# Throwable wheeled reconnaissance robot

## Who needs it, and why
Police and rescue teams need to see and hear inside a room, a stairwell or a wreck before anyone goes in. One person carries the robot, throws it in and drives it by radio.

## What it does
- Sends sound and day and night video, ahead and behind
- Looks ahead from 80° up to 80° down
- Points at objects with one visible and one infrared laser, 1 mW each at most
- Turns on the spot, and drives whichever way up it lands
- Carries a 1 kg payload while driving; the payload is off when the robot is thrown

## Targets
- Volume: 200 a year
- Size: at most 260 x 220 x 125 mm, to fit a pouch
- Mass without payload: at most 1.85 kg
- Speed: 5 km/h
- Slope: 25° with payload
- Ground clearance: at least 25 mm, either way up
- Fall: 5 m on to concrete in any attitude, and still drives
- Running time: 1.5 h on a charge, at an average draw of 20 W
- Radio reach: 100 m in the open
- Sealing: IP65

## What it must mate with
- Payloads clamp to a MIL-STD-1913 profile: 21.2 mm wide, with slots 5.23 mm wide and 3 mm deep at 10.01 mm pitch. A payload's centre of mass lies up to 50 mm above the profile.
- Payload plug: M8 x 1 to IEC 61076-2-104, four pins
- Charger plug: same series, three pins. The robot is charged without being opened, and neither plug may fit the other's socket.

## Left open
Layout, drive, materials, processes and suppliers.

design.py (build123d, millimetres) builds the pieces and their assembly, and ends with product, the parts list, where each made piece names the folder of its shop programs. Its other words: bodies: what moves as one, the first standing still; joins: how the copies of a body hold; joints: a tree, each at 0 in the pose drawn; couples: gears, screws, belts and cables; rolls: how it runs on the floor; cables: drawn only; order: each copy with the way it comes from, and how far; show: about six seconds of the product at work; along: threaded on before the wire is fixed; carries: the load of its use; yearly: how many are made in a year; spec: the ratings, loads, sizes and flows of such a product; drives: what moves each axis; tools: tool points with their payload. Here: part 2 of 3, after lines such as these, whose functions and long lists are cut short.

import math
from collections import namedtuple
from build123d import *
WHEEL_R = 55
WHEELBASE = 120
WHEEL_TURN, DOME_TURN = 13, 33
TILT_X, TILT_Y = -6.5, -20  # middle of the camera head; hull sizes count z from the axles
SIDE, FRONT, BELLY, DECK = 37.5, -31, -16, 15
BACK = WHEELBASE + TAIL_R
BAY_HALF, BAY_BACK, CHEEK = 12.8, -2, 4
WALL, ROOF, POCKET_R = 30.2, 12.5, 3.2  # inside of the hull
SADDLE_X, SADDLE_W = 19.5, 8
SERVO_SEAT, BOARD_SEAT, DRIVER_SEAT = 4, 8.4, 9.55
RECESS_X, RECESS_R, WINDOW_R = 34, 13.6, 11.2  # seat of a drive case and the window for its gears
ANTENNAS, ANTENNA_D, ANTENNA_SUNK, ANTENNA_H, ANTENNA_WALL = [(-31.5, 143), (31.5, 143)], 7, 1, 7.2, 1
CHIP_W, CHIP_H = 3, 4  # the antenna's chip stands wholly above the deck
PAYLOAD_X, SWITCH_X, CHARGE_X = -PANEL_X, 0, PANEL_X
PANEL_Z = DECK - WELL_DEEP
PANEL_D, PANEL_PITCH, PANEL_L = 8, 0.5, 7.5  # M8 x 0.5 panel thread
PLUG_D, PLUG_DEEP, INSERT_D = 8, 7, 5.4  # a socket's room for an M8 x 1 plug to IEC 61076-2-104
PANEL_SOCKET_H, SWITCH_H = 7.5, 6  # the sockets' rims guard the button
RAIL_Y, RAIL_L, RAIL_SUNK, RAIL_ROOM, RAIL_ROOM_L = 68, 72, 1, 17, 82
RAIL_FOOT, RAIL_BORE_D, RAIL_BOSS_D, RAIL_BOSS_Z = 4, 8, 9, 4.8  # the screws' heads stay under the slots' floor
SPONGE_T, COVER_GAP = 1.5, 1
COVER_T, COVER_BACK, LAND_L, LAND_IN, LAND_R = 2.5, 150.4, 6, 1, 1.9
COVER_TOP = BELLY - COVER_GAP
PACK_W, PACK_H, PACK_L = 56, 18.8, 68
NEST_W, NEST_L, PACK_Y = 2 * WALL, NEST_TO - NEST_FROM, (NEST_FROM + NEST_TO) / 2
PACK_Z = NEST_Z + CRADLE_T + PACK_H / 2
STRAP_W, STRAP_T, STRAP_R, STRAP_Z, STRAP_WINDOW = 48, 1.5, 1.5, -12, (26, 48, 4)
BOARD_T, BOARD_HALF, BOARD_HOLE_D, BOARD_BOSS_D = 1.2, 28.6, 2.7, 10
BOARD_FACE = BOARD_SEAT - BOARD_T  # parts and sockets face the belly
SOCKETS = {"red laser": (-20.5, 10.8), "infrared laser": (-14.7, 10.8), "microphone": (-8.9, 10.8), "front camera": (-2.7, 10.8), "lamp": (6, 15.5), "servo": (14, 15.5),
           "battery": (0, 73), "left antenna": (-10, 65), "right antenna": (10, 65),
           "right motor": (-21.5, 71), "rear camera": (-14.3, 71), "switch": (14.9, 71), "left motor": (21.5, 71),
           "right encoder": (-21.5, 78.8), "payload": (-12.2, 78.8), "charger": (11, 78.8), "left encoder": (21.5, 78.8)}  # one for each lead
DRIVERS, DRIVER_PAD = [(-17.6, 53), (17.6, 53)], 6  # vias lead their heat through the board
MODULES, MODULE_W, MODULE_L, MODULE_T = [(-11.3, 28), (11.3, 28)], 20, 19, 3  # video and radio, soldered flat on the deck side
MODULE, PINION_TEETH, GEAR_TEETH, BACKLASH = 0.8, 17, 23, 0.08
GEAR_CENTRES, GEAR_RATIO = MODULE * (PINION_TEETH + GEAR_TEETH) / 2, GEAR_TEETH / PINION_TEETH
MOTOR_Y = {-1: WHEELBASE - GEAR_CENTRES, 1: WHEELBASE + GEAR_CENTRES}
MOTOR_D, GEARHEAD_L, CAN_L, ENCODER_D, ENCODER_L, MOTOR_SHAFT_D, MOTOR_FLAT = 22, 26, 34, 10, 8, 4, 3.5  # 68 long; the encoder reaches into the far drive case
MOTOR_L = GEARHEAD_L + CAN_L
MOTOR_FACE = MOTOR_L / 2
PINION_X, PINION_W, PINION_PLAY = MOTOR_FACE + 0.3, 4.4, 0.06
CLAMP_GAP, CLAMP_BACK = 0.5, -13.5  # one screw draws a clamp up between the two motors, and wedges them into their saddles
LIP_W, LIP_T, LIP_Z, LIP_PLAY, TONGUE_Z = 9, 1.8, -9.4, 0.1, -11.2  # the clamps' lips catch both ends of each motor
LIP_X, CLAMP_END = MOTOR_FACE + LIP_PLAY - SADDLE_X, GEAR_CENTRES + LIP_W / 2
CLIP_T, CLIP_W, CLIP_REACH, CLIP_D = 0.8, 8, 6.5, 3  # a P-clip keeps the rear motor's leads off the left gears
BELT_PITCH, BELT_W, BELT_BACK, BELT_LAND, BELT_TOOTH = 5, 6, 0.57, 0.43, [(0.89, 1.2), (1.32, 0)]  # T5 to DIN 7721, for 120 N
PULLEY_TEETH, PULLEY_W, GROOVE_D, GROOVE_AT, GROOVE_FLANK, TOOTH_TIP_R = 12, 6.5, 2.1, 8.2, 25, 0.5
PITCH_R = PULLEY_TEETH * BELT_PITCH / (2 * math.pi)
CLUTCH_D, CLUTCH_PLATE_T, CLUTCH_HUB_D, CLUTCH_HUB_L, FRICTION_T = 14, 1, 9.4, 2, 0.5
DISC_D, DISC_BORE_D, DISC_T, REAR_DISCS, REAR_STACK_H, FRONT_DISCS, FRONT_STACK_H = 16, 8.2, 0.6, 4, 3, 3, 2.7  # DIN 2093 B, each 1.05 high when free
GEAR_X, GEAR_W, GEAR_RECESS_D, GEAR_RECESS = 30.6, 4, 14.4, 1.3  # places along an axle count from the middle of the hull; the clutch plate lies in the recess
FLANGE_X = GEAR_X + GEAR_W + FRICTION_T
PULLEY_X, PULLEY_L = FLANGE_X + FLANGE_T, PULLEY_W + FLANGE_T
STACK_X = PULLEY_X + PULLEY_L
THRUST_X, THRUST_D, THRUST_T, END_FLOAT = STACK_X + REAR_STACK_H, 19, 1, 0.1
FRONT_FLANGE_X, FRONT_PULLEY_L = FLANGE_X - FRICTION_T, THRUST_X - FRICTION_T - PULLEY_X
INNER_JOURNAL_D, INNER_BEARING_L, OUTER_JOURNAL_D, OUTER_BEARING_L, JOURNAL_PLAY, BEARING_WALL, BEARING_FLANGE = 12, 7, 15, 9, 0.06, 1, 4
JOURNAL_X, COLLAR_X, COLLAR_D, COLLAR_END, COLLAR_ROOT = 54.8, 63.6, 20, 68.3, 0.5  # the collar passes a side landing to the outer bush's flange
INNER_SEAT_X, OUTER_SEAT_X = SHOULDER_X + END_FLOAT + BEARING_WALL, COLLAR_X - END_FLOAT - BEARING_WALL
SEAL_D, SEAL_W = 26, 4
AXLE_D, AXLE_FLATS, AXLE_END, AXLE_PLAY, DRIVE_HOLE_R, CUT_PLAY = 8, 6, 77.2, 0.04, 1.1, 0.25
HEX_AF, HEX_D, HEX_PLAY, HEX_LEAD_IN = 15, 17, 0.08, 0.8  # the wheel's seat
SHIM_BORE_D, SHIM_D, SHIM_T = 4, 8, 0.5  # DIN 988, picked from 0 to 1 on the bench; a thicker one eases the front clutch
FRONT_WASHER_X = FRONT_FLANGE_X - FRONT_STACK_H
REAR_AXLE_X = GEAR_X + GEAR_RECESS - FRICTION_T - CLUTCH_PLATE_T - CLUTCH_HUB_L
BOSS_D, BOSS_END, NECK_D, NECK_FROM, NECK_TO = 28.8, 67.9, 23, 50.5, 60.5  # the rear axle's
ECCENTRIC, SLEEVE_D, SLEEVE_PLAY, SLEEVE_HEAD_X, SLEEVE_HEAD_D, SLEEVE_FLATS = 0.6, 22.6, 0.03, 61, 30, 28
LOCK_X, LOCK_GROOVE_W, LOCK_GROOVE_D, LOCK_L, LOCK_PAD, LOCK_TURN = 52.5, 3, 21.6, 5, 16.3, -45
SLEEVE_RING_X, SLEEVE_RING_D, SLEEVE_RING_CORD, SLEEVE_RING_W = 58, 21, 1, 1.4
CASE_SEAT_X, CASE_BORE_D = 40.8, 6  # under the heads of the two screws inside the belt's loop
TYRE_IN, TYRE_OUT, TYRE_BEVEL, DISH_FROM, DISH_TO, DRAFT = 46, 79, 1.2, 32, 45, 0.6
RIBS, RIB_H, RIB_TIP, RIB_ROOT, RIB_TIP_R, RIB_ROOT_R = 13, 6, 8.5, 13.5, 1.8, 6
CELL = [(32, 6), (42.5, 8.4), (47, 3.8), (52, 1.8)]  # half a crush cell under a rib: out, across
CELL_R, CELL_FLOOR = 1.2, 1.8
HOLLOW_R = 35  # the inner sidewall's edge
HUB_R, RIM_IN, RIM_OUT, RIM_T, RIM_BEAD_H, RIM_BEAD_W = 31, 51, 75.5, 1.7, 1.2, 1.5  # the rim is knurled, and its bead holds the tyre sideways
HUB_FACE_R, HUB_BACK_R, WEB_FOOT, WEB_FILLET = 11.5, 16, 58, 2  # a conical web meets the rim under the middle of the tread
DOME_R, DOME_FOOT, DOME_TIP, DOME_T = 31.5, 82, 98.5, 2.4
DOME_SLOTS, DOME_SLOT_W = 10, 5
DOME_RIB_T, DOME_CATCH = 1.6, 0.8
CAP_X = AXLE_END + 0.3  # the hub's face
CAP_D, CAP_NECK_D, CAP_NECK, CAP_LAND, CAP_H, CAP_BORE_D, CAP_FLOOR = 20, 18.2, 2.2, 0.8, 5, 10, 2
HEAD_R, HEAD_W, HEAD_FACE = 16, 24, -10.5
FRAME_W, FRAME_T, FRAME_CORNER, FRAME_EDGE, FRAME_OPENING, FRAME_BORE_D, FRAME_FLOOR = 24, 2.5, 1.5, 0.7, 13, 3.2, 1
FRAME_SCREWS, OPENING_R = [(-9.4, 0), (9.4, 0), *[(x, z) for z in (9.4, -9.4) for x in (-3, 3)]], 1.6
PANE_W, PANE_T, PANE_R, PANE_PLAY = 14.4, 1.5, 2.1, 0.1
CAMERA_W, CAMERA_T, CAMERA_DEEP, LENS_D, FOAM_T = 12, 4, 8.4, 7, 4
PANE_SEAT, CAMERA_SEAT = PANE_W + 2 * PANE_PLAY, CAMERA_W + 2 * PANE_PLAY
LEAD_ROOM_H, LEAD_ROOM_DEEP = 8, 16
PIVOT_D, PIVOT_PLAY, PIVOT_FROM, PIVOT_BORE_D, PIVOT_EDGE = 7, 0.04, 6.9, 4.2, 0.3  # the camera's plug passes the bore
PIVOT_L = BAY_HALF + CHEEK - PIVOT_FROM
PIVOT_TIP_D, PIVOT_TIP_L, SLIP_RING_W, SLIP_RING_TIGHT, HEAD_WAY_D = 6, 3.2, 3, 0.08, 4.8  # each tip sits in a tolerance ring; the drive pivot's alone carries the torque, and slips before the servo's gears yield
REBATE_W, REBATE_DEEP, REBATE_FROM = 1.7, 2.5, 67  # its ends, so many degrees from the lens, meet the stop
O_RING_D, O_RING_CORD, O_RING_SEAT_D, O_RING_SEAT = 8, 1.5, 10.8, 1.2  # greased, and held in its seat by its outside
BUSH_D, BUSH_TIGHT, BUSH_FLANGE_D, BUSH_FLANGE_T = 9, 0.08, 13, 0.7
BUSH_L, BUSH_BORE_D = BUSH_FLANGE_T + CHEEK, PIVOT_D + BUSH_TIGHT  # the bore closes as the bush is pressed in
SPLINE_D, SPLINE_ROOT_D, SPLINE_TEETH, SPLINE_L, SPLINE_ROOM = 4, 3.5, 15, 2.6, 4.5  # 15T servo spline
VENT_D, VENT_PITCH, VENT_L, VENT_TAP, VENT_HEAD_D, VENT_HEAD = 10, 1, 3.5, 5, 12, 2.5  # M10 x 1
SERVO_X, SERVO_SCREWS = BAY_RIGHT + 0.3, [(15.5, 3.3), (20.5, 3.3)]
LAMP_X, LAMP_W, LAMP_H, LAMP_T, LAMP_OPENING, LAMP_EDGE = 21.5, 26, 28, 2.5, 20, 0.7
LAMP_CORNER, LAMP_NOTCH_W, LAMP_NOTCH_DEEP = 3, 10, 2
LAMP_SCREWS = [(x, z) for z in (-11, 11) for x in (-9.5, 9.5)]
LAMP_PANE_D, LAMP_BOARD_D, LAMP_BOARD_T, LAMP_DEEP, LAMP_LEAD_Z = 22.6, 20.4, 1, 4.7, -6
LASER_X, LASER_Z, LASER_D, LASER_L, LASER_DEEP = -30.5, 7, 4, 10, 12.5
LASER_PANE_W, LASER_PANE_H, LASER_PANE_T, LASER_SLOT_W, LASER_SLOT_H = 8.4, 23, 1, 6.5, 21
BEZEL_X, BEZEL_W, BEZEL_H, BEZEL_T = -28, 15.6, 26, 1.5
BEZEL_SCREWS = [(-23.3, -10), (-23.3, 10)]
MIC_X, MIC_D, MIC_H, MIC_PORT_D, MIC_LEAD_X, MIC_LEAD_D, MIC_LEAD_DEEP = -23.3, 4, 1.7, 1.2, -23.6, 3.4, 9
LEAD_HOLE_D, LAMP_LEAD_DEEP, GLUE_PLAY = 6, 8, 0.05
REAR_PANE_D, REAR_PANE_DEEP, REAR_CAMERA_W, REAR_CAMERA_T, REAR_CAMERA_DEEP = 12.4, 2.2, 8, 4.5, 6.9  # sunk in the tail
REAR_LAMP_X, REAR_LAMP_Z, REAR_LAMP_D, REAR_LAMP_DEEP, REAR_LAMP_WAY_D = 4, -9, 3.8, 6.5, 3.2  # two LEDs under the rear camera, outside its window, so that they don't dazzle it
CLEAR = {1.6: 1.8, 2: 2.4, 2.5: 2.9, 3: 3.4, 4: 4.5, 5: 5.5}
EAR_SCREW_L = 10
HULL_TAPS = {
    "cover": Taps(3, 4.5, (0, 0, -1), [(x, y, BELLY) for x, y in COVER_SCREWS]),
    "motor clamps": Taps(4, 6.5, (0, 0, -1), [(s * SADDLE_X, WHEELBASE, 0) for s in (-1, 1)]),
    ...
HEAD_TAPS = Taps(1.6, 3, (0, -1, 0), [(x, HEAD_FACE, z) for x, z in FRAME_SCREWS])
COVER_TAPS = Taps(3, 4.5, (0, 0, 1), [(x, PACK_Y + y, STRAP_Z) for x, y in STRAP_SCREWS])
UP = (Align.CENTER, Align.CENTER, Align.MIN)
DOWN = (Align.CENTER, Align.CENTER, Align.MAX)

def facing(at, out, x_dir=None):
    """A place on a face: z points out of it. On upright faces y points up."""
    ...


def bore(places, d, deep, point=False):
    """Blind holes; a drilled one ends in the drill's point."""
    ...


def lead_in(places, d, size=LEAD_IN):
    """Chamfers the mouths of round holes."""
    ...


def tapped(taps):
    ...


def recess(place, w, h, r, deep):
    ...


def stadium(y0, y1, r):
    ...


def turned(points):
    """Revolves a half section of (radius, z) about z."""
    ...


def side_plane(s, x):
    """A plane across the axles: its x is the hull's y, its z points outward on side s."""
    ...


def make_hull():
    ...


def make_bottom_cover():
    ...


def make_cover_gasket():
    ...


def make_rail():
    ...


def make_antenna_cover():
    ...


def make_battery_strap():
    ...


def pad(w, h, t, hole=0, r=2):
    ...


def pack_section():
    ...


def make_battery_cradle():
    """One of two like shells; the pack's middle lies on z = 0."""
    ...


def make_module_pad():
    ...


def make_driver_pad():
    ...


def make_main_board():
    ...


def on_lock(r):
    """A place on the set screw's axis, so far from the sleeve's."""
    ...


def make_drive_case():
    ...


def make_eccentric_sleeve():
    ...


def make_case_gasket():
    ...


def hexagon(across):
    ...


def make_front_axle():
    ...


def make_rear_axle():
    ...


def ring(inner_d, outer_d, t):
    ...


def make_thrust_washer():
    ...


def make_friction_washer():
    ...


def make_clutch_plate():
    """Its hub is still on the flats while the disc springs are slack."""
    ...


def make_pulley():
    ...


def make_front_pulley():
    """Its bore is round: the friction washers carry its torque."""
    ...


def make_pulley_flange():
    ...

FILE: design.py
def involute_gear(teeth):
    pitch, pressure = MODULE * teeth / 2, math.radians(20)
    base, tip, root = pitch * math.cos(pressure), pitch + MODULE, pitch - 1.25 * MODULE
    roll = lambda r: math.tan(a := math.acos(min(base / r, 1))) - a
    half = lambda r: (math.pi * MODULE / 2 - BACKLASH) / (2 * pitch) + roll(pitch) - roll(r)
    at = lambda r, k, s: (r * math.cos(a := 2 * math.pi * k / teeth + s * half(r)), r * math.sin(a))
    with BuildSketch() as gear:
        with BuildLine():
            for k in range(teeth):
                for s in (-1, 1):
                    Line(at(root, k, s), at(base, k, s))
                    ThreePointArc(at(base, k, s), at(pitch, k, s), at(tip, k, s))
                Line(at(tip, k, -1), at(tip, k, 1))
                Line(at(root, k, 1), at(root, k + 1, -1))
        make_face()
    return gear.sketch


def make_axle_gear():
    """Its bore is round: the friction washers carry its torque."""
    with BuildPart() as gear:
        extrude(involute_gear(GEAR_TEETH), amount=GEAR_W)
        Cylinder(GEAR_RECESS_D / 2, GEAR_RECESS, align=UP, mode=Mode.SUBTRACT)
        Hole((AXLE_D + AXLE_PLAY) / 2)
    return gear.part


def make_pinion():
    with BuildPart() as gear:
        with BuildSketch():
            add(involute_gear(PINION_TEETH))
            add(motor_shaft_section(PINION_PLAY), mode=Mode.SUBTRACT)
        extrude(amount=PINION_W)
    return gear.part


def motor_shaft_section(play=0):
    with BuildSketch() as section:
        Circle((MOTOR_SHAFT_D + play) / 2)
        with Locations((MOTOR_FLAT - MOTOR_SHAFT_D / 2 + play / 2, 0)):
            Rectangle(MOTOR_SHAFT_D, MOTOR_SHAFT_D, align=(Align.MIN, Align.CENTER), mode=Mode.SUBTRACT)
    return section.sketch


def clamp_section():
    with BuildSketch(Plane.YZ) as section:
        with Locations((0, CLAMP_BACK)):
            Rectangle(2 * CLAMP_END, -CLAMP_BACK - CLAMP_GAP, align=(Align.CENTER, Align.MIN))
        with Locations((-GEAR_CENTRES, 0), (GEAR_CENTRES, 0)):
            Circle(MOTOR_D / 2, mode=Mode.SUBTRACT)
    return section.sketch


def lip_section():
    with BuildSketch(Plane.YZ) as section:
        with Locations((-GEAR_CENTRES, CLAMP_BACK), (GEAR_CENTRES, CLAMP_BACK)):
            Rectangle(LIP_W, LIP_Z - CLAMP_BACK, align=(Align.CENTER, Align.MIN))
    return section.sketch


def make_motor_clamp():
    with BuildPart() as clamp:
        extrude(Pos(SADDLE_W / 2, 0, 0) * lip_section(), amount=LIP_X + LIP_T - SADDLE_W / 2, dir=(1, 0, 0))  # a tongue under each motor, which ends in a lip
        with Locations((0, 0, TONGUE_Z)):
            Box(2 * LIP_X, 2 * CLAMP_END, MOTOR_D, align=UP, mode=Mode.SUBTRACT)
        extrude(clamp_section(), amount=SADDLE_W / 2, both=True)
        bore([Pos(0, 0, 0)], CLEAR[4], -CLAMP_BACK)
    return clamp.part


# ================================================================ wheel
def hub_inside():
    """From the rim's inner end to the face that bears on the axle's collar."""
    rim = HUB_R - RIM_T
    return [(rim, RIM_IN), (rim, WEB_FOOT), (HUB_BACK_R, COLLAR_END), (HEX_AF / 2 + HEX_LEAD_IN, COLLAR_END), (HEX_AF / 2, COLLAR_END + HEX_LEAD_IN)]


def hub_outside():
    """From the rim's outer end to its bead."""
    return [(HUB_R, RIM_OUT), (HUB_R, RIM_IN + RIM_BEAD_W), (HUB_R + RIM_BEAD_H, RIM_IN + RIM_BEAD_W), (HUB_R + RIM_BEAD_H, RIM_IN)]


def make_wheel_hub():
    rim = HUB_R - RIM_T
    valley = (rim, CAP_X - (rim - HUB_FACE_R))  # the web's outer face falls at 45 degrees
    with BuildPart() as hub:
        with BuildSketch(Plane.XZ) as section:
            Polygon(*hub_inside(), (HEX_AF / 2, CAP_X), (HUB_FACE_R, CAP_X), valley, (rim, RIM_OUT), *hub_outside(), align=None)
            fillet([v for v in section.vertices() if math.dist((v.X, v.Y), valley) < 0.01], WEB_FILLET)
        revolve(axis=Axis.Z)
        extrude(Pos(0, 0, COLLAR_END) * hexagon(HEX_AF + HEX_PLAY), amount=CAP_X - COLLAR_END, mode=Mode.SUBTRACT)
    return hub.part


def make_tyre():
    root = WHEEL_R - RIB_H
    with BuildPart() as tyre:
        with BuildSketch(Plane.XY.offset(TYRE_OUT)) as tread:
            Circle(root)
            with PolarLocations(0, RIBS):
                flank = (RIB_ROOT - RIB_TIP) / 2 / RIB_H
                Polygon((root - 2, -RIB_ROOT / 2 - 2 * flank), (WHEEL_R, -RIB_TIP / 2), (WHEEL_R, RIB_TIP / 2), (root - 2, RIB_ROOT / 2 + 2 * flank), align=None)
            Circle(WHEEL_R, mode=Mode.INTERSECT)
            fillet([v for v in tread.vertices() if math.hypot(v.X, v.Y) < root + 0.1], RIB_ROOT_R)
            fillet([v for v in tread.vertices() if math.hypot(v.X, v.Y) > WHEEL_R - 0.1], RIB_TIP_R)
        extrude(amount=TYRE_IN - TYRE_OUT, taper=DRAFT)
        with BuildSketch(Plane.XY.offset(TYRE_OUT)) as cells:  # crush cells, open to the outside
            with PolarLocations(0, RIBS):
                Polygon(*[(r, -w) for r, w in CELL], *reversed(CELL), align=None)
            fillet(cells.vertices(), CELL_R)
        extrude(amount=TYRE_IN + CELL_FLOOR - TYRE_OUT, taper=DRAFT, mode=Mode.SUBTRACT)
        bead, floor = HUB_R + RIM_BEAD_H, TYRE_IN + CELL_FLOOR
        turned([(0, TYRE_IN), (HOLLOW_R + CELL_FLOOR, TYRE_IN), (HOLLOW_R + CELL_FLOOR, floor), (bead + CELL_R, RIM_IN + RIM_BEAD_W + CELL_R),  # the inner sidewall
                (0, RIM_IN + RIM_BEAD_W + CELL_R)])  # turns in over the rim's bead
        with BuildSketch(Plane.XZ):  # hollow, hub and dished outer wall; the bevel of the ribs' inner ends
            Polygon((0, TYRE_IN), (HOLLOW_R, TYRE_IN), *hub_outside()[::-1], (DISH_FROM, RIM_OUT), (DISH_TO, TYRE_OUT), (0, TYRE_OUT), align=None)
            Polygon((root - 3, TYRE_IN), (WHEEL_R + 1, TYRE_IN), (WHEEL_R + 1, TYRE_IN + TYRE_BEVEL), align=None)
        revolve(axis=Axis.Z, mode=Mode.SUBTRACT)
    return tyre.part


def make_dome():
    rise, catch, mouth, first_rib = DOME_TIP - DOME_FOOT, CAP_X + CAP_NECK, CAP_X + 0.2, 180 / DOME_SLOTS
    sphere, inner, socket = (DOME_R**2 + rise**2) / (2 * rise), DOME_R - DOME_T - 0.4, CAP_D / 2 + 0.05
    under = lambda r: DOME_TIP - sphere + math.sqrt((sphere - DOME_T) ** 2 - r**2)
    with BuildPart() as dome:
        with BuildSketch(Plane.XY.offset(DOME_TIP)):  # ribs, between the drain slots
            with PolarLocations((inner + socket) / 2 + 1, DOME_SLOTS, start_angle=first_rib):
                Rectangle(inner - socket, DOME_RIB_T)
        extrude(amount=mouth + 0.5 - DOME_TIP, taper=DRAFT)
        with Locations((0, 0, DOME_TIP - sphere)):
            Sphere(sphere - DOME_T / 2, mode=Mode.INTERSECT)
        with BuildSketch(Plane.XZ.rotated((0, 0, first_rib))):
            with BuildLine():
                RadiusArc((0, DOME_TIP), (DOME_R, DOME_FOOT), sphere)
                Polyline((DOME_R, DOME_FOOT), (DOME_R - 0.2, RIM_OUT), (inner + 0.2, RIM_OUT), (inner, under(inner)))
                RadiusArc((inner, under(inner)), (socket + 2.4, under(socket + 2.4)), DOME_T - sphere)
                Polyline((socket + 2.4, under(socket + 2.4)), (socket + 2.2, mouth), (socket + 0.1, mouth), (socket - DOME_CATCH, mouth + 1.3),  # tube, with the bead
                         (socket - DOME_CATCH, catch), (socket, catch), (socket - 0.2, under(socket - 0.2)))  # that snaps under the wheel cap's head
                RadiusArc((socket - 0.2, under(socket - 0.2)), (0, under(0)), DOME_T - sphere)
                Line((0, under(0)), (0, DOME_TIP))
            make_face()
        revolve(axis=Axis.Z)
        with BuildSketch(Plane.XY.offset(RIM_OUT)):  # drain slots in the skirt
            with PolarLocations(DOME_R - 1.5, DOME_SLOTS):
                Rectangle(7, DOME_SLOT_W + 0.3)
        extrude(amount=DOME_FOOT - 0.3 - RIM_OUT, taper=1.5, mode=Mode.SUBTRACT)
    return dome.part


def cap_profile():
    r, neck = CAP_D / 2, CAP_NECK_D / 2
    return [(neck, 0), (neck, CAP_NECK), (r, CAP_NECK), (r, CAP_NECK + CAP_LAND), (neck, CAP_H)]


def make_wheel_cap():
    with BuildPart() as cap:
        turned([(CLEAR[5] / 2, 0), *cap_profile(), (CAP_BORE_D / 2, CAP_H), (CAP_BORE_D / 2, CAP_FLOOR), (CLEAR[5] / 2, CAP_FLOOR)])
    return cap.part


# ================================================================ optics
def head_section():
    with BuildSketch(Plane.YZ) as section:
        Circle(HEAD_R)
        with Locations((HEAD_FACE, 0)):
            Rectangle(HEAD_R, 2 * HEAD_R, align=(Align.MAX, Align.CENTER), mode=Mode.SUBTRACT)
    return section.sketch


def head_rebate():
    """Room for the stop, round the drum's left edge."""
    with BuildSketch(Plane.YZ.offset(-HEAD_W / 2)) as rebate:
        SlotArc(Edge.make_circle(HEAD_R, start_angle=REBATE_FROM - 180, end_angle=180 - REBATE_FROM), 2 * REBATE_DEEP)
    return rebate.sketch


def make_camera_head():
    face = facing((0, HEAD_FACE, 0), (0, -1, 0))
    with BuildPart() as head:
        extrude(head_section(), amount=HEAD_W / 2, both=True)
        extrude(head_rebate(), amount=REBATE_W, dir=(1, 0, 0), mode=Mode.SUBTRACT)
        recess(face, PANE_SEAT, PANE_SEAT, PANE_R, PANE_T)
        recess(face, CAMERA_SEAT, CAMERA_SEAT, PANE_R, CAMERA_DEEP)
        recess(face, CAMERA_SEAT, LEAD_ROOM_H, PANE_R, LEAD_ROOM_DEEP)
        tapped(HEAD_TAPS)
        sides = lambda x: [facing((s * x, 0, 0), (s, 0, 0)) for s in (-1, 1)]
        bore(sides(HEAD_W / 2), HEAD_WAY_D, HEAD_W / 2)
        bore(sides(HEAD_W / 2), PIVOT_D, HEAD_W / 2 - PIVOT_FROM)
        bore(sides(HEAD_W / 2), O_RING_SEAT_D, O_RING_SEAT)
        lead_in(sides(HEAD_W / 2 - O_RING_SEAT), PIVOT_D, PIVOT_EDGE)
    return head.part


def pivot_profile():
    """From the tip, which stops on the floor of the head's bore."""
    tip, r, edge = PIVOT_TIP_D / 2, (PIVOT_D - PIVOT_PLAY) / 2, PIVOT_EDGE
    return [(tip - edge, 0), (tip, edge), (tip, PIVOT_TIP_L), (r, PIVOT_TIP_L + r - tip), (r, PIVOT_L - edge), (r - edge, PIVOT_L)]


def make_hollow_pivot():
    with BuildPart() as pin:
        turned([(PIVOT_BORE_D / 2, 0), *pivot_profile(), (PIVOT_BORE_D / 2, PIVOT_L)])
        lead_in([Pos(0, 0, PIVOT_L)], PIVOT_BORE_D)
    return pin.part


def spline_section(play=0):
    return [((d + play) / 2 * math.cos(a), (d + play) / 2 * math.sin(a)) for k in range(2 * SPLINE_TEETH)
            for d, a in [(SPLINE_ROOT_D if k % 2 else SPLINE_D, math.pi * k / SPLINE_TEETH)]]


def make_drive_pivot():
    with BuildPart() as pin:
        turned([(0, 0), *pivot_profile(), (0, PIVOT_L)])
        bore([Pos(0, 0, PIVOT_L)], SPLINE_ROOT_D, SPLINE_ROOM)
        with BuildSketch(Plane.XY.offset(PIVOT_L)):
            Polygon(*spline_section(PIVOT_PLAY), align=None)
        extrude(amount=-SPLINE_L, mode=Mode.SUBTRACT)
    return pin.part


def bush_profile():
    r, rim = (BUSH_D + BUSH_TIGHT) / 2, BUSH_FLANGE_D / 2
    return [(rim - PIVOT_EDGE, 0), (rim, PIVOT_EDGE), (rim, BUSH_FLANGE_T), (r, BUSH_FLANGE_T), (r, BUSH_L - PIVOT_EDGE), (r - PIVOT_EDGE, BUSH_L)]


def make_pivot_bush():
    with BuildPart() as bush:
        turned([(BUSH_BORE_D / 2, 0), *bush_profile(), (BUSH_BORE_D / 2, BUSH_L)])
    return bush.part


def make_camera_frame():
    with BuildPart() as frame:
        with BuildSketch():
            RectangleRounded(FRAME_W, FRAME_W, FRAME_CORNER)
            RectangleRounded(FRAME_OPENING, FRAME_OPENING, OPENING_R, mode=Mode.SUBTRACT)
        extrude(amount=FRAME_T)
        chamfer(frame.edges().group_by(Axis.Z)[-1], FRAME_EDGE)
        with Locations(*[(x, z, FRAME_T) for x, z in FRAME_SCREWS]):
            CounterBoreHole(CLEAR[1.6] / 2, FRAME_BORE_D / 2, FRAME_T - FRAME_FLOOR)
    return frame.part


def make_lamp_frame():
    with BuildPart() as frame:
        with BuildSketch():
            RectangleRounded(LAMP_W, LAMP_H, LAMP_CORNER)
            Circle(LAMP_OPENING / 2, mode=Mode.SUBTRACT)
        extrude(amount=LAMP_T)
        chamfer(frame.edges().group_by(Axis.Z)[-1], LAMP_EDGE)
        for s in (-1, 1):  # notches between the screws
            recess(Pos(0, s * LAMP_H / 2, LAMP_T), LAMP_NOTCH_W, 2 * LAMP_NOTCH_DEEP, OPENING_R, LAMP_T)
        bore([Pos(x, z, LAMP_T) for x, z in LAMP_SCREWS], CLEAR[2], LAMP_T)
    return frame.part


def make_laser_bezel():
    with BuildPart() as bezel:
        with BuildSketch():
            RectangleRounded(BEZEL_W, BEZEL_H, FRAME_CORNER)
            with Locations((LASER_X - BEZEL_X, 0)):
                RectangleRounded(LASER_SLOT_W, LASER_SLOT_H, OPENING_R, mode=Mode.SUBTRACT)
            with Locations(*[(x - BEZEL_X, z) for x, z in BEZEL_SCREWS]):
                Circle(CLEAR[2] / 2, mode=Mode.SUBTRACT)
            with Locations((MIC_X - BEZEL_X, 0)):
                Circle(MIC_PORT_D / 2, mode=Mode.SUBTRACT)
        extrude(amount=BEZEL_T)
    return bezel.part


def make_camera_window():
    return pad(PANE_W, PANE_W, PANE_T, r=PANE_R)


def make_laser_window():
    return pad(LASER_PANE_W, LASER_PANE_H, LASER_PANE_T, r=PANE_R)


def make_lamp_window():
    with BuildPart() as window:
        Cylinder(LAMP_PANE_D / 2, PANE_T, align=UP)
    return window.part


def make_rear_window():
    with BuildPart() as window:
        Cylinder(REAR_PANE_D / 2, PANE_T, align=UP)
    return window.part


def make_camera_foam():
    return pad(CAMERA_W, CAMERA_W, FOAM_T, LENS_D + 0.4, PANE_R)


def make_lamp_board():
    with BuildPart() as board:
        Cylinder(LAMP_BOARD_D / 2, LAMP_BOARD_T, align=UP)
    return board.part


# ================================================================ bought parts
def hex_socket(z, af, deep):
    extrude(Pos(0, 0, z) * hexagon(af), amount=-deep, mode=Mode.SUBTRACT)


def shank(d, length):
    return [(0, -length), (0.38 * d, -length), (d / 2, 0.12 * d - length)]


def cap_screw(d, length):
    head, key = {1.6: (3, 1.5), 3: (5.5, 2.5), 4: (7, 3)}[d]
    with BuildPart() as screw:
        turned([*shank(d, length), (d / 2, 0), (head / 2, 0), (head / 2, 0.9 * d), (head / 2 - 0.08 * d, d), (0, d)])
        hex_socket(d, key, 0.55 * d)
    return screw.part


def button_screw(d, length):
    head, key = {2.5: (4.7, 1.5), 3: (5.7, 2), 4: (7.6, 2.5), 5: (9.5, 3)}[d]
    with BuildPart() as screw:
        turned([*shank(d, length), (d / 2, 0), (head / 2, 0), (head / 2, 0.08 * d), (0.45 * head, 0.22 * d), (0.2 * head, 0.55 * d), (0, 0.55 * d)])
        hex_socket(0.55 * d, key, 0.35 * d)
    return screw.part


def pan_screw(length):
    with BuildPart() as screw:
        turned([*shank(2, length), (1, 0), (2, 0), (2, 0.7), (1.2, 1.6), (0, 1.6)])
        with Locations((0, 0, 1.6)):
            Box(2, 0.5, 0.9, align=DOWN, mode=Mode.SUBTRACT)
            Box(0.5, 2, 0.9, align=DOWN, mode=Mode.SUBTRACT)
    return screw.part


def make_sleeve_screw():
    with BuildPart() as screw:
        turned([*shank(3, LOCK_L), (1.5, 0), (0, 0)])
        hex_socket(0, 1.5, 1.2)
    return screw.part


def make_cover_screw():
    with BuildPart() as screw:
        turned([*shank(3, 8), (1.5, -1.86), (3.36, 0), (0, 0)])
        hex_socket(0, 2, 1.3)
    return screw.part


def make_gearmotor():
    r = MOTOR_D / 2
    with BuildPart() as motor:  # gearhead, motor and encoder, from the face down
        turned([(MOTOR_SHAFT_D / 2 + 0.03, -4), (MOTOR_SHAFT_D / 2 + 0.03, 0), (r - 0.4, 0), (r, -0.4), (r, 0.3 - GEARHEAD_L), (r - 0.3, -GEARHEAD_L),
                (r, -0.3 - GEARHEAD_L), (r, 0.4 - MOTOR_L), (r - 0.4, -MOTOR_L), (ENCODER_D / 2, -MOTOR_L), (ENCODER_D / 2, -MOTOR_L - ENCODER_L),
                (0, -MOTOR_L - ENCODER_L), (0, -4)])
    return motor.part


def make_gearmotor_shaft():
    with BuildPart() as shaft:
        with Locations((0, 0, PINION_X - MOTOR_FACE)):
            Cylinder(MOTOR_SHAFT_D / 2, PINION_X - MOTOR_FACE + 3.95, align=DOWN)
        extrude(Pos(0, 0, PINION_X - MOTOR_FACE) * motor_shaft_section(), amount=PINION_W)
    return shaft.part


def belt_point(s, h):
    """The point that lies s along the belt from the top of the front pulley, and h outside the pitch line."""
    lap = WHEELBASE + math.pi * PITCH_R
    back, s = divmod(s % (2 * lap), lap)
    a = max(s - WHEELBASE, 0) / PITCH_R
    x, y = min(s, WHEELBASE) + (PITCH_R + h) * math.sin(a), (PITCH_R + h) * math.cos(a)
    return (WHEELBASE - x, -y) if back else (x, y)


def make_belt():
    tooth = [(-u, h) for u, h in reversed(BELT_TOOTH)] + BELT_TOOTH
    first, count = 0.5 + WHEEL_TURN * PULLEY_TEETH / 360, 2 * WHEELBASE // BELT_PITCH + PULLEY_TEETH
    with BuildPart() as belt:
        with BuildSketch():
            add(stadium(0, WHEELBASE, PITCH_R + BELT_BACK))
            Polygon(*[belt_point((k + first) * BELT_PITCH + u, -BELT_LAND - h) for k in range(count) for u, h in tooth][::-1], align=None, mode=Mode.SUBTRACT)
        extrude(amount=BELT_W / 2, both=True)
    return belt.part


def make_shaft_seal():
    shaft, r = COLLAR_D / 2, SEAL_D / 2
    with BuildPart() as seal:
        turned([(r, 0), (r, SEAL_W), (shaft + 0.5, SEAL_W), (shaft + 0.5, SEAL_W - 0.8), (shaft, 1.1), (shaft + 0.5, 0.5), (shaft + 1.3, 0.5), (shaft + 1.3, SEAL_W - 1),
                (r - 0.9, SEAL_W - 1), (r - 0.9, 0)])
    return seal.part


def axle_bush(d, length):
    """Its flange lies on z = 0."""
    bore_r, r, rim, end = d / 2, d / 2 + BEARING_WALL, d / 2 + BEARING_FLANGE, BEARING_WALL - length
    with BuildPart() as bush:
        turned([(bore_r, end), (r - 0.2, end), (r, end + 0.6), (r, 0), (rim, 0), (rim, BEARING_WALL), (bore_r, BEARING_WALL)])
        fillet(bush.edges().group_by(Axis.Z)[-1].filter_by(GeomType.CIRCLE).sort_by(SortBy.RADIUS)[0], 0.9 * BEARING_WALL)
    return bush.part


def disc_springs(count, height):
    """Discs in series, pressed to their fitted height; the first rests on its outer edge."""
    step, r = height / count, (DISC_D / 2, DISC_BORE_D / 2)
    with BuildPart() as stack:
        for k in range(count):
            a, b, z = r[k % 2], r[1 - k % 2], k * step
            turned([(a, z), (a + (b - a) / 20, z), (b, z + step - DISC_T), (b, z + step), (b + (a - b) / 20, z + step), (a, z + DISC_T)])
    return stack.part


def make_servo():
    with BuildPart() as servo:  # the output lies on the x axis and points to -x
        Cylinder(3.5, 1.4, rotation=(0, 90, 0), align=UP)
        with Locations((1.4, -4, 0)):
            Box(14, 23.3, 2 * SERVO_SEAT, align=(Align.MIN, Align.MIN, Align.CENTER))
        with Locations((2.4, 19.3, SERVO_SEAT)):  # mounting tab
            Box(10, 7, 1.5, align=(Align.MIN, Align.MIN, Align.MAX))
        bore([Pos(x - SERVO_X, y - TILT_Y, SERVO_SEAT) for x, y in SERVO_SCREWS], 2.2, 1.5)
        bore([facing((0, 0, 0), (-1, 0, 0))], SPLINE_D + 0.1, 3)
    return servo.part


def make_servo_spline():
    with BuildPart() as spline:
        Cylinder(SPLINE_D / 2 + 0.02, 2.95, rotation=(0, 90, 0), align=UP)
        with BuildSketch(Plane.YZ):
            Polygon(*spline_section(), align=None)
        extrude(amount=-SPLINE_L)
    return spline.part


def make_camera():
    top = CAMERA_DEEP - PANE_T - 0.2
    with BuildPart() as camera:
        add(pad(CAMERA_W, CAMERA_W, CAMERA_T, r=PANE_R))
        turned([(0, CAMERA_T), (LENS_D / 2, CAMERA_T), (LENS_D / 2, top), (2.6, top), (1.5, top - 0.9), (0.8, top - 0.6), (0, top - 0.5)])
    return camera.part


def make_rear_camera():
    with BuildPart() as camera:
        add(pad(REAR_CAMERA_W, REAR_CAMERA_W, REAR_CAMERA_T - 1.5, r=PANE_R))
        turned([(0, 0), (3, 0), (3, REAR_CAMERA_T), (2, REAR_CAMERA_T), (1, REAR_CAMERA_T - 0.6), (0, REAR_CAMERA_T - 0.4)])
    return camera.part


def make_rear_lamp():
    r = REAR_LAMP_D / 2
    with BuildPart() as lamp:  # a 3 mm LED, from its rim to its lens
        turned([(0, 0), (r, 0), (r, 1), (1.5, 1), (1.5, 3.3), (1, 4.2), (0, 4.5)])
    return lamp.part


def make_laser():
    with BuildPart() as laser:
        Cylinder(LASER_D / 2, LASER_L, align=DOWN)
        Hole(1.1, 1)
    return laser.part


def make_microphone():
    with BuildPart() as capsule:
        Cylinder(MIC_D / 2, MIC_H, align=DOWN)
    return capsule.part


def o_ring(d, cord):
    with BuildPart() as seal:
        Torus((d + cord) / 2, cord / 2)
    return seal.part


def make_tolerance_ring():
    """Drawn over the crests of its waves, which are higher than the gap that they spring in."""
    return ring(PIVOT_TIP_D - SLIP_RING_TIGHT, PIVOT_D + SLIP_RING_TIGHT, SLIP_RING_W)


def make_lead_clip():
    r = (CLIP_D + CLIP_T) / 2
    with BuildPart() as clip:  # its foot stands on z = 0
        with BuildSketch(Plane.XZ):
            with Locations((-CLIP_W / 2, 0)):
                Rectangle(CLIP_REACH + CLIP_W / 2, CLIP_T, align=Align.MIN)
            with Locations((CLIP_REACH, r)):
                Circle(r)
                Circle(CLIP_D / 2, mode=Mode.SUBTRACT)
        extrude(amount=CLIP_W / 2, both=True)
        Hole(2.1)
    return clip.part


def make_vent():
    r = VENT_HEAD_D / 2
    with BuildPart() as vent:
        turned([(0, -VENT_L), (VENT_D / 2 - 0.6, -VENT_L), (VENT_D / 2, 0.6 - VENT_L), (VENT_D / 2, 0), (r, 0), (r, VENT_HEAD - 0.6), (r - 0.6, VENT_HEAD), (0, VENT_HEAD)])
        hex_socket(VENT_HEAD, 4, 2)
        with Locations((0, 0, VENT_HEAD)):
            with PolarLocations(3.9, 6):
                Hole(0.6, 1)
    return vent.part

def panel_body(high, face):
    turned([(0, -PANEL_L), (3.2, -PANEL_L), (3.2, -4), (PANEL_D / 2, -4), (PANEL_D / 2, 0), (5.3, 0), (5.3, high - 0.4), (4.9, high), *face])


def panel_socket(contacts):
    """M8 to IEC 61076-2-104; contacts are angles. A plug with three pins does not enter the socket for four."""
    floor, face = PANEL_SOCKET_H - PLUG_DEEP, PANEL_SOCKET_H - 0.5
    with BuildPart() as socket:
        panel_body(PANEL_SOCKET_H, [(PLUG_D / 2, PANEL_SOCKET_H), (PLUG_D / 2, floor), (INSERT_D / 2, floor), (INSERT_D / 2, face), (0, face)])
        with Locations(*[Rot(0, 0, a) * Pos(1.7, 0, face) for a in contacts]):
            Hole(0.5, PLUG_DEEP)
    return socket.part


def make_switch():
    with BuildPart() as switch:  # its flat button lies level with its bezel
        panel_body(SWITCH_H, [(3.2, SWITCH_H), (3.2, SWITCH_H - 0.6), (3, SWITCH_H - 0.6), (3, SWITCH_H), (0, SWITCH_H)])
    return switch.part


def make_antenna():
    with BuildPart() as antenna:  # a chip on a round carrier
        Cylinder(ANTENNA_D / 2 - ANTENNA_WALL - GLUE_PLAY, ANTENNA_SUNK, align=UP)
        Box(CHIP_W, CHIP_W, ANTENNA_SUNK + CHIP_H, align=UP)
    return antenna.part


def make_module():
    with BuildPart() as module:  # a board and its shield
        Box(MODULE_W, MODULE_L, 0.8, align=UP)
        Box(MODULE_W - 1, MODULE_L - 1, MODULE_T, align=UP)
    return module.part


def make_battery():
    with BuildPart() as pack:  # three 18650 cells in a sleeve
        extrude(pack_section(), amount=PACK_L / 2, both=True)
        chamfer(pack.edges().filter_by(Plane.XZ), 0.6)
    return pack.part


# ================================================================ assembly
HULL = Pos(0, 0, WHEEL_R)
HEAD = HULL * Pos(TILT_X, TILT_Y, 0)
SIDES = (-1, 1)
WHEELS = [(s, y) for y in (0, WHEELBASE) for s in SIDES]  # left front, right front, left rear, right rear
FRONT_WHEELS, REAR_WHEELS = WHEELS[:2], WHEELS[2:]
FORE, AFT, TOP, UNDER = (0, -1, 0), (0, 1, 0), (0, 0, 1), (0, 0, -1)


def on_hull(x, y, z, out=TOP):
    return HULL * facing((x, y, z), out)


def on_shaft(s, y, x=0, turn=WHEEL_TURN):
    a = math.radians(turn)
    return HULL * facing((s * x, y, 0), (s, 0, 0), (0, -math.cos(a), math.sin(a)))


def on_axles(piece, x=0, wheels=WHEELS, flip=0):
    return [on_shaft(s, y, x) * Rot(flip, 0, 0) * piece for s, y in wheels]


def on_motors(piece, x):
    return [on_shaft(s, MOTOR_Y[s], x, -WHEEL_TURN * GEAR_RATIO) * piece for s in SIDES]


def each(places, piece):
    return [place * piece for place in places]


def screws(taps, grip, screw, base=HULL):
    """Screws in their tapped holes, through grip of what they hold."""
    return [base * facing(at, taps.out) * Pos(0, 0, grip) * screw for at in taps.spots]


if __name__ == "__main__":
    on_face = lambda piece, deep=0: HEAD * facing((0, HEAD_FACE + deep, 0), FORE) * piece
    on_pivots = lambda x: [HEAD * facing((s * x, 0, 0), (s, 0, 0)) for s in SIDES]
    on_panel = lambda x: on_hull(x, WHEELBASE, PANEL_Z)
    on_cases = lambda place: [HULL * Location(side_plane(s, 0)) * place for s in SIDES]
    case_screw, ear_screw, m2_screw, friction_washer, pulley_flange = cap_screw(3, 8), cap_screw(4, EAR_SCREW_L), pan_screw(5), make_friction_washer(), make_pulley_flange()
    front_screws, module, laser, end_screw = HULL_TAPS["lamp frame and bezel"], make_module(), make_laser(), button_screw(4, 8)
    assembly = Compound(children=[
        HULL * make_hull(),  # Hull-1
        HULL * make_bottom_cover(),  # Bottom cover-1
        on_hull(0, 0, (COVER_TOP + BELLY - SPONGE_T) / 2) * make_cover_gasket(),  # Cover gasket-1
        *screws(HULL_TAPS["cover"], COVER_GAP + COVER_T, make_cover_screw()),  # Cover screw
        on_hull(0, RAIL_Y, DECK - RAIL_SUNK) * make_rail(),  # Rail-1
        *screws(HULL_TAPS["rail"], RAIL_FOOT, button_screw(4, 10)),  # Rail screw
        *each([on_hull(x, y, DECK - ANTENNA_SUNK) for x, y in ANTENNAS], make_antenna()),  # Antenna
        *each([on_hull(x, y, DECK - ANTENNA_SUNK) for x, y in ANTENNAS], make_antenna_cover()),  # Antenna cover
        *each([on_hull(s * SIDE, TILT_Y, 0, (s, 0, 0)) for s in SIDES], make_vent()),  # Vent
        on_panel(CHARGE_X) * panel_socket((0, 90, 180)),  # Charging socket-1
        on_panel(PAYLOAD_X) * panel_socket((-20, 50, 130, 200)),  # Payload socket-1
        on_panel(SWITCH_X) * make_switch(),  # Power switch-1

        *each([on_hull(0, PACK_Y, PACK_Z) * Rot(0, turn, 0) for turn in (0, 180)], make_battery_cradle()),  # Battery cradle
        on_hull(0, PACK_Y, PACK_Z) * make_battery(),  # Battery-1
        on_hull(0, PACK_Y, STRAP_Z) * make_battery_strap(),  # Battery strap-1
        *screws(COVER_TAPS, STRAP_T, button_screw(3, 6)),  # Strap screw
        on_hull(0, 0, BOARD_SEAT) * Rot(0, 180, 0) * make_main_board(),  # Main board-1
        *screws(HULL_TAPS["board"], BOARD_T, button_screw(2.5, 5)),  # Board screw
        on_hull(*MODULES[0], BOARD_SEAT) * module,  # Video module-1
        on_hull(*MODULES[1], BOARD_SEAT) * module,  # Radio module-1
        *each([on_hull(x, y, ROOF, UNDER) for x, y in MODULES], make_module_pad()),  # Module thermal pad
        *each([on_hull(x, y, DRIVER_SEAT, UNDER) for x, y in DRIVERS], make_driver_pad()),  # Driver thermal pad

        HEAD * make_camera_head(),  # Camera head-1
        on_face(make_camera(), CAMERA_DEEP),  # Camera-1
        on_face(make_camera_foam(), PANE_T + FOAM_T),  # Camera foam-1
        on_face(make_camera_window(), PANE_T),  # Camera window-1
        on_face(make_camera_frame()),  # Camera frame-1
        *screws(HEAD_TAPS, FRAME_FLOOR, cap_screw(1.6, 4), HEAD),  # Frame screw
        on_hull(0, BACK - REAR_CAMERA_DEEP, 0, AFT) * make_rear_camera(),  # Rear camera-1
        on_hull(0, BACK - REAR_PANE_DEEP, 0, AFT) * make_rear_window(),  # Rear window-1
        *each([on_hull(s * REAR_LAMP_X, BACK - REAR_LAMP_DEEP, REAR_LAMP_Z, AFT) for s in SIDES], make_rear_lamp()),  # Rear lamp
        on_pivots(PIVOT_FROM)[0] * make_hollow_pivot(),  # Hollow pivot-1
        on_pivots(PIVOT_FROM)[1] * make_drive_pivot(),  # Drive pivot-1
        *each(on_pivots(PIVOT_FROM), make_tolerance_ring()),  # Tolerance ring
        *each(on_pivots(BAY_HALF - BUSH_FLANGE_T), make_pivot_bush()),  # Pivot bush
        *each(on_pivots((HEAD_W / 2 - O_RING_SEAT + BAY_HALF - BUSH_FLANGE_T) / 2), o_ring(O_RING_D, O_RING_CORD)),  # Pivot O-ring
        on_hull(SERVO_X, TILT_Y, 0) * make_servo(),  # Tilt servo-1
        on_hull(SERVO_X, TILT_Y, 0) * make_servo_spline(),  # Tilt servo spline-1
        *screws(HULL_TAPS["servo"], 1.5, m2_screw),  # Servo screw
        on_hull(LAMP_X, FRONT + LAMP_DEEP, 0, FORE) * make_lamp_board(),  # Lamp board-1
        on_hull(LAMP_X, FRONT + PANE_T, 0, FORE) * make_lamp_window(),  # Lamp window-1
        on_hull(LAMP_X, FRONT, 0, FORE) * make_lamp_frame(),  # Lamp frame-1
        *screws(front_screws._replace(spots=front_screws.spots[:4]), LAMP_T, pan_screw(6)),  # Lamp screw
        on_hull(LASER_X, FRONT + LASER_PANE_T, LASER_Z, FORE) * laser,  # Red laser-1
        on_hull(LASER_X, FRONT + LASER_PANE_T, -LASER_Z, FORE) * laser,  # Infrared laser-1
        on_hull(LASER_X, FRONT + LASER_PANE_T, 0, FORE) * make_laser_window(),  # Laser window-1
        on_hull(MIC_X, FRONT, 0, FORE) * make_microphone(),  # Microphone-1
        on_hull(BEZEL_X, FRONT, 0, FORE) * make_laser_bezel(),  # Laser bezel-1
        *screws(front_screws._replace(spots=front_screws.spots[4:]), BEZEL_T, m2_screw),  # Bezel screw

        *on_motors(make_gearmotor(), MOTOR_FACE),  # Gearmotor
        *on_motors(make_gearmotor_shaft(), MOTOR_FACE),  # Gearmotor shaft
        *on_motors(make_pinion(), PINION_X),  # Pinion
        *each([on_hull(s * SADDLE_X, WHEELBASE, 0) * Rot(0, 0, 90 - 90 * s) for s in SIDES], make_motor_clamp()),  # Motor clamp
        on_hull(-SADDLE_X, WHEELBASE, CLAMP_BACK - CLIP_T) * Rot(0, 0, 180) * make_lead_clip(),  # Lead clip-1
        *each([on_hull(s * SADDLE_X, WHEELBASE, CLAMP_BACK - CLIP_T * (s < 0), UNDER) for s in SIDES], button_screw(4, 20)),  # Clamp screw
        *each(on_cases(Pos(0, 0, RECESS_X - 0.1)), make_case_gasket()),  # Case gasket
        *each(on_cases(Pos(0, 0, 0)), make_drive_case()),  # Drive case
        *each(on_cases(Pos(0, ECCENTRIC, 0)), make_eccentric_sleeve()),  # Eccentric sleeve
        *each(on_cases(Pos(0, ECCENTRIC, SLEEVE_RING_X)), o_ring(SLEEVE_RING_D, SLEEVE_RING_CORD)),  # Sleeve O-ring
        *each(on_cases(on_lock(LOCK_GROOVE_D / 2 + LOCK_L)), make_sleeve_screw()),  # Sleeve screw
        *[screw for side in ("left", "right") for screw in screws(HULL_TAPS[f"{side} posts"], CASE_SEAT_X - SIDE, case_screw)],  # Case screw
        *[screw for name, taps in HULL_TAPS.items() if "ears" in name for screw in screws(taps, EAR_SCREW_L - taps.grip, ear_screw)],  # Case end screw
        *each([HULL * Pos(s * (PULLEY_X + PULLEY_W / 2), 0, 0) * Location(side_plane(1, 0)) for s in SIDES], make_belt()),  # Belt
        *on_axles(axle_bush(INNER_JOURNAL_D, INNER_BEARING_L), INNER_SEAT_X, flip=180),  # Inner axle bush
        *on_axles(axle_bush(OUTER_JOURNAL_D, OUTER_BEARING_L), OUTER_SEAT_X),  # Outer axle bush
        *on_axles(make_shaft_seal(), BOSS_END - SEAL_W),  # Shaft seal
        *on_axles(make_front_axle(), 0, FRONT_WHEELS),  # Front axle
        *on_axles(make_rear_axle(), 0, REAR_WHEELS),  # Rear axle
        *on_axles(make_thrust_washer(), THRUST_X),  # Thrust washer
        *on_axles(friction_washer, THRUST_X - FRICTION_T, FRONT_WHEELS),  # Friction washer
        *on_axles(make_front_pulley(), PULLEY_X, FRONT_WHEELS),  # Front pulley
        *on_axles(friction_washer, PULLEY_X - FRICTION_T, FRONT_WHEELS),  # Friction washer
        *on_axles(pulley_flange, FRONT_FLANGE_X, FRONT_WHEELS),  # Pulley flange
        *on_axles(disc_springs(FRONT_DISCS, FRONT_STACK_H), FRONT_FLANGE_X, FRONT_WHEELS, flip=180),  # Front spring stack
        *on_axles(ring(SHIM_BORE_D, SHIM_D, SHIM_T), FRONT_WASHER_X, FRONT_WHEELS),  # Clutch shim
        *on_axles(ring(4.3, 12, 1), FRONT_WASHER_X, FRONT_WHEELS, flip=180),  # Front end washer
        *on_axles(end_screw, FRONT_WASHER_X - 1, FRONT_WHEELS, flip=180),  # End screw
        *on_axles(disc_springs(REAR_DISCS, REAR_STACK_H), STACK_X, REAR_WHEELS),  # Disc spring stack
        *on_axles(make_pulley(), PULLEY_X, REAR_WHEELS),  # Pulley
        *on_axles(pulley_flange, FLANGE_X, REAR_WHEELS),  # Pulley flange
        *on_axles(friction_washer, GEAR_X + GEAR_W, REAR_WHEELS),  # Friction washer
        *on_axles(make_axle_gear(), GEAR_X, REAR_WHEELS),  # Axle gear
        *on_axles(friction_washer, GEAR_X + GEAR_RECESS - FRICTION_T, REAR_WHEELS),  # Friction washer
        *on_axles(make_clutch_plate(), REAR_AXLE_X, REAR_WHEELS),  # Clutch plate
        *on_axles(ring(4.3, 9, 0.8), REAR_AXLE_X, REAR_WHEELS, flip=180),  # End washer
        *on_axles(end_screw, REAR_AXLE_X - 0.8, REAR_WHEELS, flip=180),  # End screw

        *on_axles(make_wheel_hub()),  # Wheel hub
        *on_axles(make_tyre()),  # Tyre
        *on_axles(make_wheel_cap(), CAP_X),  # Wheel cap
        *on_axles(button_screw(5, 10), CAP_X + CAP_FLOOR),  # Wheel screw
        *each([on_shaft(s, y, turn=DOME_TURN) for s, y in WHEELS], make_dome()),  # Dome
    ])


# ================================================================ product
def made(name, material, finish, **more):
    return {name: {"folder": name.lower().replace(" ", "_"), "material": material, "finish": finish, **more}}


def bought(name, what, finish=None, material=None, grams=None, **more):
    given = {"bought": what, "finish": finish, "material": material, "grams": grams, **more}
    return {name: {key: value for key, value in given.items() if value is not None}}


def copies(name, first, last=None):
    return [f"{name}-{k}" for k in range(first, (last or first) + 1)]


def put(names, way, travel=40):
    return {"put": [names] if isinstance(names, str) else list(names), "from": list(way), "travel": travel}


def cable(d, *stops, finish="black rubber"):
    """Each stop: x, y, z on the hull, the way that the cable runs there, and its body if that is not the hull."""
    return {"d": d, "finish": finish, "through": [[body[0] if body else "hull", [x, y, z + WHEEL_R], list(way)] for x, y, z, way, *body in stops]}


def plug(name, way, aside=0):
    """A cable's last stop, where it enters the plug in its socket."""
    (x, y), (behind, under) = SOCKETS[name], {FORE: (2.6, 0.8), AFT: (-2.6, 0.8), TOP: (0, 2.3)}[way]
    return x + aside, y + behind, BOARD_FACE - under, way


def clipped(aside):
    """A cable's stops where it enters and leaves the lead clip."""
    return [(aside - SADDLE_X - CLIP_REACH, WHEELBASE + s * CLIP_W / 2, CLAMP_BACK + (CLIP_D - CLIP_T) / 2, FORE) for s in (1, -1)]


def round_motor(x, r=12.4):
    """A cable's stops under the front motor and up before it."""
    return [(x, MOTOR_Y[-1], -r, FORE), (x, MOTOR_Y[-1] - r, 0, TOP)]


def mirrored(s, *stops):
    """Stops of the right side, for side s."""
    return [(s * x, y, z, (s * way[0], *way[1:])) for x, y, z, way in stops]


WHEEL_NAMES = ["left front wheel", "right front wheel", "left rear wheel", "right rear wheel"]
MOTOR_NAMES = ["left motor", "right motor"]
AXLES = copies("Front axle", 1, 2) + copies("Rear axle", 1, 2)
ON_AXLE = ["End screw", "Pulley flange", "Thrust washer", "Wheel hub", "Tyre", "Wheel cap", "Wheel screw", "Dome"]
CLUTCHES = [*[[f"Friction washer-{k}", f"Front pulley-{k}", f"Friction washer-{k + 2}", f"Front spring stack-{k}", f"Clutch shim-{k}", f"Front end washer-{k}"] for k in (1, 2)],
            *[[f"Disc spring stack-{k}", f"Pulley-{k}", f"Friction washer-{k + 4}", f"Axle gear-{k}", f"Friction washer-{k + 6}", f"Clutch plate-{k}", f"End washer-{k}"]
              for k in (1, 2)]]  # of each axle, from the thrust washer inward
GEARMOTOR = "planetary gear motor 22 mm, 68 long, 10.8 V, 20 W, 35:1, 330 rpm, 0.41 N m, 1.2 N m momentary, short ball-borne shaft, magnetic encoder"
SERVO = "slim servo 8 mm, metal gears, 5 V, 180 deg, 0.3 N m"
PANEL_SOCKET = "panel socket M8, {} pins, 30 V 3 A, front mount M8 x 0.5 with O-ring, IP67 when open"
AXLE_BUSH = "flanged composite bush {}, PTFE on sintered bronze, 250 MPa static"
PANEL_THREAD = [{"male": True, "d": PANEL_D, "pitch": PANEL_PITCH, "from": [0, 0, 0], "to": [0, 0, -4]}]
VENT_THREAD = [{"male": True, "d": VENT_D, "pitch": VENT_PITCH, "from": [0, 0, 0], "to": [0, 0, -VENT_L]}]
HULL_GREY, CASE_BLACK, TYRE_GREY, DRY_FILM = "#3c3a38 anodised aluminium", "#1c1c1e anodised aluminium", "#57534a rubber", "blackened steel"


def drive_steps(k, s):
    """A drive case is built on the bench, where its belt is tightened, its front clutch shimmed and both clutches tried, and goes on as one."""
    out, inward, pair, front, rear = (s, 0, 0), (-s, 0, 0), lambda name: [f"{name}-{k}", f"{name}-{k + 2}"], CLUTCHES[k - 1], CLUTCHES[k + 1]
    bearings = lambda j: [put(f"Inner axle bush-{j}", inward, 25), put(f"Outer axle bush-{j}", out, 20), put(f"Shaft seal-{j}", out, 15)]
    lock = (0, round(math.cos(math.radians(LOCK_TURN)), 4), round(s * math.sin(math.radians(LOCK_TURN)), 4))
    stacked = lambda *names: [put(name, inward, 25) for name in names]
    return [{"group": f"sleeve {k}", "steps": [{"put": [f"Eccentric sleeve-{k}"]}, *bearings(k), put(f"Sleeve O-ring-{k}", inward, 15)]},
            {"group": f"drive {k}", "steps": [
                {"put": [f"Drive case-{k}"]}, *bearings(k + 2), put(f"@sleeve {k}", out, 25), put(f"Sleeve screw-{k}", lock, 10), put([AXLES[k - 1], AXLES[k + 1]], out, 45),
                *stacked(pair("Thrust washer"), *zip(front[:2], rear[:2]), f"Belt-{k}", front[2], pair("Pulley flange"), *front[3:], *rear[2:], pair("End screw"))]},
            put(f"Case gasket-{k}", out, 15), put(f"@drive {k}", out, 30),
            put(copies("Case screw", 2 * k - 1, 2 * k) + copies("Case end screw", 4 * k - 3, 4 * k), out, 35)]


def wheel_steps(k, s):
    out = (s, 0, 0)  # the tyre is injection moulded over its hub
    return [{"group": f"wheel {k}", "steps": [{"put": [f"Wheel hub-{k}"]}, {"put": [f"Tyre-{k}"], "in_place": "poured"}]},
            put(f"@wheel {k}", out, 50), *[put(f"{name}-{k}", out, 25) for name in ("Wheel cap", "Wheel screw", "Dome")]]


product = {
    "name": "Throwable reconnaissance robot",
    "yearly": 200,
    "pieces": {
        **made("Hull", "aluminium 7075-T6", HULL_GREY), **made("Bottom cover", "aluminium 7075-T6", CASE_BLACK),
        **made("Cover gasket", "foam", "black foam"),  # closed-cell silicone sponge
        **made("Rail", "aluminium 6061-T6", HULL_GREY), **made("Antenna cover", "PC", "black plastic"), **made("Battery strap", "aluminium 5052-H32", "aluminium"),
        **made("Battery cradle", "rubber EPDM", "black rubber"), **made("Module thermal pad", "silicone", "#8fa3b8 rubber"),
        **made("Driver thermal pad", "silicone", "#8fa3b8 rubber"),
        **made("Main board", "FR4", "green"), **made("Lamp board", "FR4", "black"),
        **made("Camera head", "aluminium 6061-T6", HULL_GREY), **made("Camera frame", "aluminium 6061-T6", "#57535c anodised aluminium"),
        **made("Lamp frame", "aluminium 6061-T6", "#57535c anodised aluminium"), **made("Laser bezel", "aluminium 6061-T6", HULL_GREY),
        **made("Camera window", "PC", "clear"), **made("Lamp window", "PC", "clear"), **made("Laser window", "PC", "clear"), **made("Rear window", "PC", "clear"),
        **made("Camera foam", "foam", "black foam"), **made("Pivot bush", "acetal (POM)", "black plastic"),
        **made("Hollow pivot", "stainless steel 303", "stainless steel"), **made("Drive pivot", "stainless steel 303", "stainless steel"),
        **made("Motor clamp", "aluminium 6061-T6", "aluminium"),
        **made("Pinion", "case-hardening steel 16MnCr5", DRY_FILM), **made("Axle gear", "case-hardening steel 16MnCr5", DRY_FILM),
        **made("Drive case", "aluminium 7075-T6", CASE_BLACK), **made("Eccentric sleeve", "aluminium 7075-T6", CASE_BLACK), **made("Case gasket", "silicone", "black rubber"),
        **made("Front axle", "aluminium 7075-T6", HULL_GREY), **made("Rear axle", "aluminium 7075-T6", HULL_GREY),
        **made("Pulley", "aluminium 7075-T6", "aluminium"), **made("Front pulley", "aluminium 7075-T6", HULL_GREY),
        **made("Pulley flange", "stainless steel 304", "stainless steel"), **made("Thrust washer", "stainless steel 304", "stainless steel"),
        **made("Clutch plate", "stainless steel 303", "stainless steel"), **made("Friction washer", "phenolic laminate", "#6b4226 plastic"),
        **made("Wheel hub", "aluminium 7075-T6", CASE_BLACK), **made("Wheel cap", "aluminium 7075-T6", CASE_BLACK),
        **made("Tyre", "TPU", TYRE_GREY), **made("Dome", "TPU", TYRE_GREY),  # 95 Shore A
        **bought("Gearmotor", GEARMOTOR, "steel", "steel", 127), **bought("Gearmotor shaft", GEARMOTOR, "steel", "steel", 0.9),
        **bought("Tilt servo", SERVO, "#7a1f1f anodised aluminium", "aluminium", 8), **bought("Tilt servo spline", SERVO, "brass", "brass", 0.6),
        **bought("Belt", "timing belt T5, 6 wide, endless, 300 long, 60 teeth, polyurethane with steel cords", "black rubber", "rubber", 4.3, flexible=True),
        **bought("Inner axle bush", AXLE_BUSH.format("12 x 14 x 7, flange 20"), "tin", "steel", 3.3),
        **bought("Outer axle bush", AXLE_BUSH.format("15 x 17 x 9, flange 23"), "tin", "steel", 4.8),
        **bought("Shaft seal", "rotary shaft seal 20 x 26 x 4, nbr", "black rubber", "rubber", 1.8),
        **bought("Disc spring stack", "disc spring DIN 2093 B, 16 x 8.2 x 0.6, four in series, 380 N", "blackened steel", "spring steel", 2.8, flexible=True),
        **bought("Front spring stack", "disc spring DIN 2093 B, 16 x 8.2 x 0.6, three in series, 220 N", "blackened steel", "spring steel", 2.1, flexible=True),
        **bought("Clutch shim", "shim ring 4 x 8 x 0.5, steel, DIN 988", "steel", "steel", 0.15),
        **bought("Front end washer", "large washer ISO7093 M4, 12 x 1", "stainless steel", "stainless steel", 0.8),
        **bought("Tolerance ring", "tolerance ring 6 x 7 x 3 for torque slip, heavy strip, 0.25 N m", "stainless steel", "stainless spring steel 301", 0.08, flexible=True),
        **bought("Pivot O-ring", "ORING 8x1.5"), **bought("Sleeve O-ring", "ORING 21x1"),
        **bought("Lead clip", "P-clip 3 mm, 8 wide, M4, stainless steel with coated loop", "stainless steel", "stainless steel", 0.6),
        **bought("Camera", "day and night board camera 12 x 12, 5 V 0.5 W", "black plastic", "plastic", 2),
        **bought("Rear camera", "day and night board camera 8 x 8 x 4.5, 5 V 0.3 W", "black plastic", "plastic", 0.5),
        **bought("Rear lamp", "infrared LED 3 mm, 850 nm, 100 mA, 70 mW/sr", "clear", "plastic", 0.1),
        **bought("Red laser", "laser module 4 x 10, 650 nm, 1 mW, 5 V", "brass", "brass", 0.8),
        **bought("Infrared laser", "laser module 4 x 10, 850 nm, 0.7 mW, 5 V", "brass", "brass", 0.8),
        **bought("Microphone", "electret microphone capsule 4 x 1.5 with waterproof membrane, -42 dB", "black", "aluminium", 0.1),
        **bought("Radio module", "two-way radio module 2.4 GHz with two antenna ports, surface mount, 5 V 3 W", "tin", "tinned steel", 4),
        **bought("Video module", "video and sound encoder module, surface mount, 5 V 1.5 W", "tin", "tinned steel", 4),
